**Background**

A small motorcycle maker needs a battery tray bracket for one model family. It sits under the seat and carries the starter battery in the tail frame. It is fitted once, but the battery comes out for service. Volume is 10,000 a year.

**Goals**

- Carry a sealed 12 V battery, 150 x 90 x 145 mm, 4.5 kg, usable in any attitude, on a 3 mm rubber pad. Its terminals are on a 150 x 90 face, within 25 mm of one 150 x 145 side.
- Battery play: 5 mm at most, along or across.
- No permanent set at 5 g down, along or across. The battery stays seated at 3 g upward. Riding loads of ±2 g for life.
- First resonance with the battery above 110 Hz.
- Battery lifts out by hand.
- At most 450 g, and €4 finished, tooling apart.

**Constraints**

Positions are (x right, y rearward, h up), in mm.

- Room, battery included: x -15 to 160, y -40 to 250, h -10 to 110.
- Frame bosses, screwed from above: M8 at (111, -16.4, 43.3), face rising 27° forward; M8 at (47, 215.5, 34), level; M6 at (141.5, 26.5, 5.5), level.
- Ledges that hold the bracket while screws are started: (11, -11, 38), rising 20° forward; (13.5, 225, 32), rising 11° rearward; (-4.5, 191, 19.5), level.
- Existing rubber strap, 65 N in each run: a loop 5 mm thick with a 24 mm opening at one end, a 12 x 3 mm steel hook at the other.
- The harness rubs along the left side from y = 10 to 60 and must meet no sharp edge.
- Bracket at least 10 mm from the terminals.
- -30 to 80 °C and road spray. Water must drain. No red rust after 96 h of ISO 9227 neutral salt spray.
- The maker is a press shop. Its coil line takes tools of up to six stations, and it has no welders free.

**Design reasoning**

**What the tail and the battery ask for**

The worst load is 4.5 kg x 5 g = 220 N, down, along or across. The three bosses lie at three heights and one is tilted, so the bracket has to reach up from a low floor to meet them. I call the front end "near" and the rear end "far". I draw the bracket upside down, with the floor's lower face at z = 0, so z = -h.

**Laying the battery down and tying it**

1. **The battery lies on its 150 x 145 side.** Upright it is 145 mm tall and on its end 150 mm, and the room is only 120 mm high. Lying down, its top is at 1.5 + 3 + 90 = 94.5 mm. The terminals go uppermost.

2. **The floor is an open frame.** A window of 69 x 126 mm drains water and saves 69 x 126 x 1.5 mm of steel, about 0.10 kg. A closed floor would bring the bracket to about 475 g, over the limit. A moulded plastic tray is outside the maker's trade and would creep under the strap at 80 °C.

3. **The strap runs lengthwise, at x = 66.** Run across, it would need a tab of its own outside a side wall, and it would cross the face with the terminals. Lengthwise, the rear anchor shares the tab that the rear M8 boss needs anyway.

4. **Everything is one folded piece.** A separate hook or separate legs would need welding, for which there is no labour, or fasteners, which would work against the €4 aim. The hook is folded out of metal that the window would otherwise scrap.

**Walls that stop the battery at its foot**

5. **The bay is 152.5 x 148.5 mm**, which leaves 2.5 mm of play along and 3.5 mm across. An apron on the window's near edge and the far flange close its ends. A 16.5 mm wide tab and the side leg stop it on the left, and a 139 mm long flange on the right.

6. **The walls can be low because the strap prevents tipping.** At 5 g the tipping moment is at most 220 N x 45 mm = 9.9 N m. Strap and weight resist with (130 + 44) N x 75 mm = 13 N m along, and 130 x 63.75 + 44 x 72.5 = 11.5 N m across. The battery therefore pushes near the foot of a wall. With contact 10 mm above the root, the left stop takes 124 N on a 6.2 mm³ section and the side leg 96 N on 4.7 mm³, which is about 200 MPa in each.

7. **The hook is 22 mm wide and 6 mm open.** It passes through the strap's loop and takes its 5 mm thickness. Its lip points down, so the upward pull holds the loop in. It stands 8.75 mm off the bay's middle, and the 11.5 N m above allows for that.

8. **The far flange has a 24 mm wide notch**, where a finger gets behind the battery to lift it.

**Reaching three bosses from thin sheet**

9. **The steel is 1.5 mm structural steel S355**, ordered in a cold-forming quality because one edge folds back on itself. With the feet carrying nothing, the far M8 takes 60% of the load, the near M8 32% and the M6 8%. The near bolt leg is 20 mm wide and sees 70 N x 16.8 mm / 7.5 mm³ = 157 MPa. The far tab takes 133 N from its boss and 65 N from the strap, so it sees 198 N x 11.75 mm / 15.2 mm³ = 153 MPa. I estimate a local peak of 223 MPa at the end of the near flange, still to be tested. Plain drawing steel can yield at 140 MPa. In 1.2 mm sheet the peak would rise by (1.5/1.2)² to about 350 MPa, against a yield of 355. Sheet of 2 mm would weigh 500 g.

10. **Upright edges do the work of thickness.** The right stop, 15 mm high, has a second moment of 1.5 x 15³ / 12 = 420 mm⁴. The arm beside it, without its bead, has 11 mm⁴. The near flange, 14 mm high, stiffens the edge that the bolt leg hangs on. Four beads, 2 mm deep, run round the window. They are pressed away from the battery, so nothing stands up under the pad.

11. **The M6 boss meets a local land.** I keep the floor low, at h = 0, and form a pocket 5.5 mm deep with sloping walls over the boss. Its flat runs 6.85 mm inboard of the hole's centre, enough for a 12 mm washer.

12. **Holes are 10 mm for M8 and 7 mm for M6.** They leave 1 and 0.5 mm a side, against a position error of 0.3 mm.

13. **Three plain feet match the ledges.** Pressed darts stiffen both bends of the near leg and the roots of the two M8 tabs.

14. **The left edge is hemmed from y = 9 to 62.5**, so the harness meets a round fold. The hem's free edge stays 0.5 mm open so that the plating baths drain.

**Making 10,000 a year**

There are 16 bends. On a press brake at about 8 s each they would take some 350 hours a year, and the beads and land would need a tool anyway. Press tools suit this volume and the price aim.

- **Progressive die, six stations:** pierces the window, notches the outline, folds the flaps and cuts the piece free. This asks for one thickness, inside radii of 1.5 mm, reliefs where a bend ends inside the blank, and a flat hook that fits inside the window.
- **Press brake:** starts the hem, which the embossing tool closes.
- **Embossing tool:** strikes beads, land and darts, for which the die has no station left. These need sloping walls and rounded corners.
- **Piercing after forming:** keeps bending errors out of the hole positions.
- **Brushing, then zinc plating and passivating:** 8 to 12 µm, applied after all cutting so that cut edges are covered.
- **Sealing the hem:** once the bracket is dry, a thin-running sealant rated for -30 to 80 °C goes into the hem's gap until it shows at both ends.

Bought for the motorcycle: two M8 screws and one M6 with washers and thread lock, the pad, the strap, the battery and a label that calls for the strap.

**Fitting it in the tail**

1. Lay the harness along the left side.
2. Set the three feet on their ledges.
3. Start all three screws from above, then tighten them.
4. Lay the pad and put the strap's steel hook in the far tab's 14 x 5 mm slot.
5. Lay the battery in, terminals uppermost, and pull the loop over the hook.
6. Connect positive, cover it, connect negative.
7. Stick the label on the tail beside the battery.

**Check against the brief**

| Target | Verdict |
|---|---|
| Room | Met: bracket 157 x 258 x 52 mm; top of battery at h = 94.5 |
| Play up to 5 mm | Met: 2.5 and 3.5 mm |
| 5 g, no permanent set | To be tested; estimated peak 223 MPa from the battery alone, against 355 |
| Seated at 3 g upward | Met: (130 x 62 / 72.5 + 44) / 44 = 3.5 g, with the battery against the right stop |
| ±2 g for life | To be tested; 223 x 2/5 = ±90 MPa |
| Resonance above 110 Hz | Missed: estimated 60 to 75 Hz |
| Lifts out by hand | Met: unhook the strap, finger in the notch |
| 450 g | Met: 375 g |
| €4 | Not costed; served by one blank, no joints and coil-fed tools. Steel, press work, brushing, plating and hem sealing must be priced before release |
| Bosses, ledges, strap | Met by the positions and sizes above |
| Harness | Met: hem covers y = 9 to 62.5 |
| Terminals 10 mm clear | Met: lowest at about h = 69, highest steel at 49 |
| -30 to 80 °C | Met: steel and zinc, with a sealant rated for the range in the hem |
| Drainage | Missed in the bead grooves, which can hold a little water; the rest drains through the window and the open sides. Before release, each groove needs a drain hole, away from the stress peak at the near flange's end and of a size to be tried with water: surface tension across a 5 mm hole can bear 4 x 0.072 / (9810 x 0.005) = 0.0059 m, or 5.9 mm of water, and a full groove stands only 3.5 mm above the hole's lower rim. The hem's gap is too narrow to empty through a hole, so it is filled with sealant after plating |
| Salt spray, 96 h | To be tested |

Weak spots, of which the resonance stays open:

- **Resonance.** Reaching 110 Hz takes about three times the stiffness, so roughly 2.2 mm sheet and 550 g. I keep the mass target, so the pad has to damp the battery. First samples need a shaker test. The pad won't lift the frequency: before release the floor and legs must be made stiffer within 450 g, or the buyer has to say whether 110 Hz or 450 g gives way.
- **An unstrapped battery.** If it leans on the apron 30 mm up, the root sees 220 x 30 / 18.9 = 350 MPa, close to the yield of 355. If it leans on the left stop 20 mm up, that root sees 124 x 20 / 6.2 = 400 MPa and bends for good. The battery must be strapped. A strap can be forgotten after service, so a label on the tail beside the battery and a step in the service manual call for the strap before the seat goes on.
- **Loose brackets.** A lengthwise push of 40 N at the far foot's tip gives 40 x 33 / 6.4 = 206 MPa, 0.6 of yield. They travel in boxes with card dividers, one bracket to a cell, so that none pushes on another's foot.

The model doesn't have two changes yet: it still has the floor and legs that miss 110 Hz, and it lacks the drain holes.

design.py (build123d, millimetres) builds the pieces and their assembly, and ends with product, the parts list, where each made piece names the folder of its shop programs. Its other words: order: each copy with the way it comes from, and how far; stands: false if it is held, hung or bolted down; mounted: what a wall, door or bench holds; part_of: the larger machine; carries: the load of its use; yearly: how many are made in a year; spec: the ratings, loads, sizes and flows of such a product; tolerances: datums, sizes and fits that matter, by piece.

FILE: design.py
"""Motorcycle battery tray bracket: one zinc-plated steel pressing.

In use it is turned over and hangs by its legs and screws. The sealed battery lies on its broad
side between the apron, the far flange and the side stops, under a rubber strap from the hook
to a slot in the far tab.
"""
from collections import namedtuple
from math import copysign, radians, tan

from build123d import *


# The plate's top is z = 0, the hem's fold x = 0, the near flange's outer face y = 0.
T = BEND_R = 1.5
WIDTH, DEPTH = 148, 204.5
MIDDLE = WIDTH / 2
NEAR, FAR, LEFT = BEND_R + T, DEPTH - BEND_R - T, 2  # where the bends begin
CORNER_R, NECK_R, SMALL_R, PUNCH_R = 6, 5, 3, 1.2

# The bay, for a lying 12 V 12 Ah AGM case without base ledges (B0)
BATTERY_L, BATTERY_H, END_PLAY, SIDE_PLAY = 150, 145, 2.5, 3.5
BAY_X = (LEFT - BEND_R, LEFT - BEND_R + BATTERY_H + SIDE_PLAY)
RIGHT, APRON = BAY_X[1] - BEND_R, FAR - T - BATTERY_L - END_PLAY  # where its right and near walls begin to bend
LEFT_STOP_Y, LEFT_STOP_L, RIGHT_STOP_Y, RIGHT_STOP_L = 69, 22, 58, 12  # side stops under the plate's edges

# Plate
STEP_X, STEP_Y, EDGE_Y = 16, 85.5, 6.5
SEAT_END, BULGE_X = 44, 149.5  # beyond the seat the right edge runs out to its stop
RELIEF, RELIEF_DEPTH, RELIEF_R = 4, 2, 1.9  # round-ended slots beside the bends
RIGHT_RELIEF_X = RIGHT - RELIEF_DEPTH
FAR_EDGE, FAR_EDGE_R = 197, 4  # the far edge stands back from its bends
WINDOW_W, WINDOW_Y, WINDOW_R, WINDOW_CHAMFER = 69, (APRON - RELIEF_DEPTH, 171.5), 12, 10.5
WINDOW_X = (MIDDLE - WINDOW_W / 2, MIDDLE + WINDOW_W / 2)
SLIT_AT, SLIT_L, SLIT_W = (47, 25), 62, 4.5

# Beads round the window: middle, length, direction
BEAD_R, BEAD_H, BEAD_ROOT_R = 5, 2, 2
CROSS_BEAD_L, SIDE_BEAD_L, SIDE_BEAD_OFF, SIDE_BEAD_Y = 100, 138, 46, 105
NEAR_BEAD_AT, FAR_BEAD_AT = (68.5, 15.5), (79, 187)
BEADS = [(NEAR_BEAD_AT, CROSS_BEAD_L, 0), (FAR_BEAD_AT, CROSS_BEAD_L, 0),
         *[((MIDDLE + side * SIDE_BEAD_OFF, SIDE_BEAD_Y), SIDE_BEAD_L, 90) for side in (-1, 1)]]

# Sunken seat
SEAT_X, SEAT_Y, SEAT_W, SEAT_DEPTH, SEAT_DRAFT = 129.5, 26.5, 26, 5.5, 35
SEAT_CORNER_R, SEAT_BLEND_R = 7.5, 2.5
SEAT_HOLE_X, SEAT_HOLE_D = 141.5, 7  # ISO 273 coarse for M6, under an ISO 7089 washer

# Near flange and bolt tab; a length is the flat beyond a bend
FLANGE_X, FLANGE_L, WALL_L = 68.5, 11, 31
TAB_MIDDLE, TAB_W, TAB_L, TAB_BEND = 111, 20, 27.5, 63
TAB_X = (TAB_MIDDLE - TAB_W / 2, TAB_MIDDLE + TAB_W / 2)
TAB_HOLE_D = 10  # ISO 273 coarse for M8, under an ISO 7089 washer

# Far flange, with a notch for the finger that lifts the battery out
FAR_X, NOTCH_X, NOTCH_TOP, SLOPE_X, SLOPE = 37, (77.5, 101.5), 10, 106, 23
FAR_END_L = WALL_L - (RIGHT_RELIEF_X - SLOPE_X) * tan(radians(SLOPE))  # the slope runs on to the right edge
FAR_WALL_L, FAR_TAB_L, FAR_HOLE_X = 29.5, 19, 47  # the flange turns out into a tab for an M8 screw
STRAP_SLOT_L, STRAP_SLOT_W = 14, 5  # in that tab, for the steel hook on the strap's far end

# Legs and feet
NEAR_LEG_X, NEAR_LEG_L, NEAR_LEG_BEND = (2, 19.5), 32, 83
NEAR_FOOT_L, NEAR_FOOT_BEND = 13, 63
FAR_LEG_X, FAR_LEG_BEND = (5, 22), 66
FAR_LEG_L, FAR_FOOT_L, FAR_FOOT_BEND = 30.5, 15, 55
SIDE_LEG_Y, SIDE_LEG_L, SIDE_FOOT_L = (184.5, FAR_EDGE), 15, 4
KNEE_DART, FOOT_DART, DART_R, DART_REACH = 1.5, 0.9, 0.5, 5

# Strap hook, on an apron folded out of the window
APRON_X, APRON_L = (WINDOW_X[0] + RELIEF, 94), 16  # the apron's right end
STRAP_X, HOOK_W, HOOK_L, HOOK_GAP, LIP_L, LIP_R = 66, 22, 30.5, 6, 5, 2
HOOK_X = (STRAP_X - HOOK_W / 2, STRAP_X + HOOK_W / 2)

# Hem, folded back onto the plate; its edge stays 0.5 open so that the plating baths drain
HEM_Y, HEM_L, HEM_R, HEM_BEND = (9, 62.5), 9, 0.5, 183
HEM_X, HEM_RELIEF_X = HEM_R + T, 5.5

# Outlines are lists of corners: (x, y) or (x, y, radius).
PLATE = [
    (NEAR_LEG_X[0], NEAR), (NEAR_LEG_X[1], NEAR),
    (NEAR_LEG_X[1], EDGE_Y, SMALL_R), (FLANGE_X, EDGE_Y, SMALL_R), (FLANGE_X, NEAR), (WIDTH, NEAR),
    (WIDTH, SEAT_END), (BULGE_X, RIGHT_STOP_Y - RELIEF, PUNCH_R),
    (RIGHT_RELIEF_X, RIGHT_STOP_Y - RELIEF, RELIEF_R), (RIGHT_RELIEF_X, RIGHT_STOP_Y, RELIEF_R),
    (RIGHT, RIGHT_STOP_Y), (RIGHT, FAR_EDGE), (RIGHT_RELIEF_X, FAR_EDGE, RELIEF_R), (RIGHT_RELIEF_X, FAR), (FAR_X, FAR),
    (FAR_X, FAR_EDGE, FAR_EDGE_R), (FAR_LEG_X[1], FAR_EDGE, FAR_EDGE_R), (FAR_LEG_X[1], FAR), (FAR_LEG_X[0], FAR),
    (FAR_LEG_X[0], FAR_EDGE, RELIEF_R), (LEFT, SIDE_LEG_Y[1]), (LEFT, SIDE_LEG_Y[0]),
    (STEP_X, SIDE_LEG_Y[0], CORNER_R), (STEP_X, STEP_Y, SMALL_R), (LEFT, STEP_Y), (LEFT, LEFT_STOP_Y),
    (HEM_RELIEF_X, LEFT_STOP_Y, SMALL_R), (HEM_RELIEF_X, HEM_Y[1], SMALL_R), (HEM_X, HEM_Y[1]), (HEM_X, HEM_Y[0]),
    (HEM_RELIEF_X, HEM_Y[0], PUNCH_R), (HEM_RELIEF_X, EDGE_Y, PUNCH_R), (NEAR_LEG_X[0], EDGE_Y, PUNCH_R)]
WINDOW = [
    (APRON_X[0], APRON), (APRON_X[1], APRON), (APRON_X[1], WINDOW_Y[0], RELIEF_R),
    (WINDOW_X[1] - WINDOW_CHAMFER, WINDOW_Y[0], SMALL_R), (WINDOW_X[1], WINDOW_Y[0] + WINDOW_CHAMFER, WINDOW_R),
    (WINDOW_X[1], WINDOW_Y[1], WINDOW_R), (WINDOW_X[0], WINDOW_Y[1], WINDOW_R),
    (WINDOW_X[0], WINDOW_Y[0], RELIEF_R), (APRON_X[0], WINDOW_Y[0], RELIEF_R)]
FAR_WALL = [
    (FAR_X, 0), (RIGHT_RELIEF_X, 0), (RIGHT_RELIEF_X, FAR_END_L, CORNER_R), (SLOPE_X, WALL_L, CORNER_R),
    (NOTCH_X[1], WALL_L, PUNCH_R), (NOTCH_X[1], NOTCH_TOP, CORNER_R),
    (NOTCH_X[0], NOTCH_TOP, CORNER_R), (NOTCH_X[0], FAR_WALL_L), (FAR_X, FAR_WALL_L)]


def tongue(span, length, r=0):
    return [(span[0], 0), (span[1], 0), (span[1], length, r), (span[0], length, r)]


def tee(span, length, stem, stem_length, r=0):
    """A flange that runs on into a narrower stem."""
    return [(span[0], 0), (span[1], 0), (span[1], length, CORNER_R), (stem[1], length, NECK_R),
            *tongue(stem, stem_length, r)[2:], (stem[0], length, NECK_R), (span[0], length, CORNER_R)]


def reach(corners):
    """How far a flat runs to its next bend, which lies between its two square corners."""
    return max(y for x, y, *r in corners if not any(r))


def root(x, y, along, outward):
    """The sheet's middle plane where a flap leaves the plate: x along the bend, y outward."""
    return Plane((x, y, -T / 2), x_dir=along, z_dir=along.cross(outward))


# A fold is a bend (positive toward the top face), the flat beyond it, and its darts: (place along the bend, depth).
Fold = namedtuple("Fold", "angle corners darts r", defaults=((), BEND_R))
X, Y = Vector(1, 0, 0), Vector(0, 1, 0)
FLAPS = {
    "near leg": (root(0, NEAR, X, -Y), [
        Fold(-NEAR_LEG_BEND, tongue(NEAR_LEG_X, NEAR_LEG_L), [(sum(NEAR_LEG_X) / 2, KNEE_DART)]),
        Fold(NEAR_FOOT_BEND, tongue(NEAR_LEG_X, NEAR_FOOT_L, SMALL_R), [(sum(NEAR_LEG_X) / 2, FOOT_DART)])]),
    "bolt leg": (root(0, NEAR, X, -Y), [
        Fold(-90, tee((FLANGE_X, WIDTH), FLANGE_L, TAB_X, WALL_L)),
        Fold(TAB_BEND, tongue(TAB_X, TAB_L, TAB_W / 2), [(TAB_MIDDLE, FOOT_DART)])]),
    "far flange": (root(0, FAR, X, Y), [
        Fold(-90, FAR_WALL),
        Fold(90, tongue((FAR_X, NOTCH_X[0]), FAR_TAB_L, CORNER_R), [(STRAP_X, FOOT_DART)])]),  # a dart under the strap
    "far leg": (root(0, FAR, X, Y), [
        Fold(-FAR_LEG_BEND, tongue(FAR_LEG_X, FAR_LEG_L)),
        Fold(FAR_FOOT_BEND, tongue(FAR_LEG_X, FAR_FOOT_L, SMALL_R))]),
    "side leg": (root(LEFT, 0, Y, -X), [
        Fold(-90, tongue(SIDE_LEG_Y, SIDE_LEG_L)),
        Fold(90, tongue(SIDE_LEG_Y, SIDE_FOOT_L, SMALL_R))]),
    "left stop": (root(LEFT, 0, Y, -X), [Fold(-90, tongue((LEFT_STOP_Y, STEP_Y), LEFT_STOP_L, CORNER_R))]),
    "right stop": (root(RIGHT, 0, Y, X), [Fold(-90, tongue((RIGHT_STOP_Y, FAR_EDGE), RIGHT_STOP_L, CORNER_R))]),
    "hook": (root(0, APRON, X, Y), [
        Fold(-90, tee(APRON_X, APRON_L, HOOK_X, HOOK_L)),
        Fold(-90, tongue(HOOK_X, HOOK_GAP - 2 * BEND_R)),
        Fold(-90, tongue(HOOK_X, LIP_L, LIP_R))]),
    "hem": (root(HEM_X, 0, Y, -X), [Fold(HEM_BEND, tongue(HEM_Y, HEM_L, CORNER_R), r=HEM_R)]),
}


def outline(corners):
    with BuildSketch() as sketch:
        Polygon(*[corner[:2] for corner in corners], align=None)
        for x, y, *r in corners:
            if any(r):
                fillet(sketch.vertices().sort_by_distance((x, y))[0], *r)
    return sketch.sketch


def bends(start, folds):
    """Each fold, the side that it turns to, and the middle plane at its bend's start, crest and end."""
    top = start.z_dir.Z
    for fold in folds:
        side = copysign(1, fold.angle * top)
        centre = Pos(0, 0, side * (fold.r + T / 2))
        crest, end = (Plane(start.location * centre * Rot(share * fold.angle * top, 0, 0) * centre.inverse())
                      for share in (0.5, 1))
        yield fold, side, start, crest, end
        start = Plane(end.location * Pos(0, reach(fold.corners)))


def on_tab(name, along, out):
    """A place on the last flat of a flap."""
    return Plane(list(bends(*FLAPS[name]))[-1][-1].location * Pos(along, out))


TAB_HOLE = on_tab("bolt leg", TAB_MIDDLE, TAB_L - TAB_W / 2)
FAR_HOLE = on_tab("far flange", FAR_HOLE_X, FAR_TAB_L / 2)
STRAP_SLOT = on_tab("far flange", STRAP_X, FAR_TAB_L / 2)


def flap(plane, folds):
    with BuildPart() as part:
        for fold, side, start, _, end in bends(plane, folds):
            (first, _), (last, _) = fold.corners[:2]
            with BuildSketch(start.location * Pos((first + last) / 2, 0) * Rot(90, 0, 0)):
                Rectangle(last - first, T)
            centre = start.offset(side * (fold.r + T / 2)).origin
            revolve(axis=Axis(centre, start.x_dir * side), revolution_arc=abs(fold.angle))
            with BuildSketch(end):
                add(outline(fold.corners))
            extrude(amount=T / 2, both=True)
    return part.part


def vee(plane, depth, grow):
    """The round-nosed wedge that strikes a dart across a bend."""
    tip = depth - T / 2 - DART_R
    with BuildPart() as wedge:
        with BuildSketch(plane):
            Polygon((tip, 0), (tip - DART_REACH, DART_REACH), (tip - DART_REACH, -DART_REACH), align=None)
            offset(amount=DART_R + grow)
        extrude(amount=DART_REACH, both=True)
    return wedge.part


def darts():
    """For each dart: its ridge inside the bend and its dent outside."""
    for plane, folds in FLAPS.values():
        for fold, side, start, crest, end in bends(plane, folds):
            for along, depth in fold.darts:
                across = Plane(crest.origin + crest.x_dir * along, x_dir=crest.z_dir * side, z_dir=crest.y_dir)
                ridge = vee(across, depth, T)
                for face in (start.offset(side * T / 2), crest, end.offset(side * T / 2)):
                    ridge = ridge.split(face, Keep.TOP if side > 0 else Keep.BOTTOM)
                yield ridge, vee(across, depth, 0)


def embossed(under):
    """A slab whose top has the beads and the seat: the plate's top face (under = 0) or its underside (T)."""
    with BuildPart() as slab:
        with BuildSketch(Pos(MIDDLE, DEPTH / 2, -under)):
            Rectangle(2 * WIDTH, 2 * DEPTH)
        extrude(amount=under - WIDTH)
        for at, length, direction in BEADS:
            plane = Plane(Location((*at, BEAD_H - BEAD_R), direction))
            with BuildSketch(plane):
                SlotCenterToCenter(length, 2 * (BEAD_R - under))
                split(bisect_by=Plane.XZ)
            revolve(axis=Axis(plane.origin, plane.x_dir))
        top = slab.faces().filter_by(Plane.XY).sort_by(Axis.Z)[-1]
        fillet(top.inner_wires().edges(), BEAD_ROOT_R + under)
        with BuildSketch(Pos(WIDTH, SEAT_Y, -under)):
            grow = under * tan(radians(90 - SEAT_DRAFT) / 2)
            RectangleRounded(2 * (WIDTH - SEAT_X + grow), SEAT_W + 2 * grow, SEAT_CORNER_R + grow)
        extrude(amount=-SEAT_DEPTH, taper=SEAT_DRAFT, mode=Mode.SUBTRACT)
        floor = slab.faces().filter_by(Plane.XY).sort_by(Axis.Z)[1]
        fillet(floor.edges(), SEAT_BLEND_R + under)
        top = slab.faces().filter_by(Plane.XY).sort_by(Axis.Z)[-1]
        fillet(top.inner_wires().sort_by_distance((WIDTH, SEAT_Y))[0].edges(), SEAT_BLEND_R + T - under)
    return slab.part


def make_bracket():
    with BuildPart() as bracket:
        add(embossed(0))
        add(embossed(T), mode=Mode.SUBTRACT)
        with BuildSketch():
            add(outline(PLATE))
            add(outline(WINDOW), mode=Mode.SUBTRACT)
            with Locations(SLIT_AT):
                RectangleRounded(SLIT_L, SLIT_W, RELIEF_R, mode=Mode.SUBTRACT)
        extrude(amount=2 * SEAT_DEPTH, both=True, mode=Mode.INTERSECT)
        for plane, folds in FLAPS.values():
            add(flap(plane, folds))
        for ridge, dent in darts():
            add(ridge)
            add(dent, mode=Mode.SUBTRACT)
        with Locations((SEAT_HOLE_X, SEAT_Y, -SEAT_DEPTH)):
            Hole(SEAT_HOLE_D / 2, 2 * T)
        with Locations(TAB_HOLE.offset(T), FAR_HOLE.offset(T)):
            Hole(TAB_HOLE_D / 2, 2 * T)
        with BuildSketch(STRAP_SLOT):
            SlotOverall(STRAP_SLOT_L, STRAP_SLOT_W)
        extrude(amount=T / 2, both=True, mode=Mode.SUBTRACT)
    return bracket.part


LEAN = Rot(-3.1, 0, 0)

if __name__ == "__main__":
    bracket = make_bracket()
    lift = -(LEAN * bracket).bounding_box().min.Z
    assembly = Compound(children=[
        Location((0, 0, lift)) * LEAN * bracket,  # Bracket-1
    ])

product = {
    "name": "Motorcycle battery tray bracket",
    "yearly": 10000,
    "part_of": "motorcycle",  # which has the battery, pad, strap and three screws with thread lock
    "pieces": {"Bracket": {"folder": "bracket", "material": "structural steel S355", "finish": "zinc steel"}},
    "order": [{"put": ["Bracket-1"]}],
    "stands": False,
    "mounted": ["Bracket-1"],  # held only at its three screw holes, its three feet lying on ledges
    # A 4.5 kg battery at 5 g; it bears on the plate's underside, or against the foot of the apron or of the stops
    "carries": [{"on": ["Bracket-1"], "newtons": 220, "way": list(way)} for way in (Plane(LEAN).z_dir, -Plane(LEAN).y_dir, -X)],
    "tolerances": {"Bracket": {
        "general": "ISO 2768-mK",
        "datums": [[SEAT_X, DEPTH / 2, 0], [TAB_MIDDLE, 0, -FLANGE_L], [BAY_X[1], DEPTH / 2, -RIGHT_STOP_L]],
        "features": [{"at": list(at), "size": "JS13", "position": 0.6}
                     for at in ((SEAT_HOLE_X, SEAT_Y, -SEAT_DEPTH - T / 2), TAB_HOLE.origin, FAR_HOLE.origin)]}},
    "spec": {"grams": 375, "celsius": [-30, 80],
             "mates": [["Bracket-1", "M8 clearance hole"], ["Bracket-1", "M6 clearance hole"],
                       ["Bracket-1", "bay for a 150 x 90 x 145 battery, lying on its 150 x 145 side"]]},
}
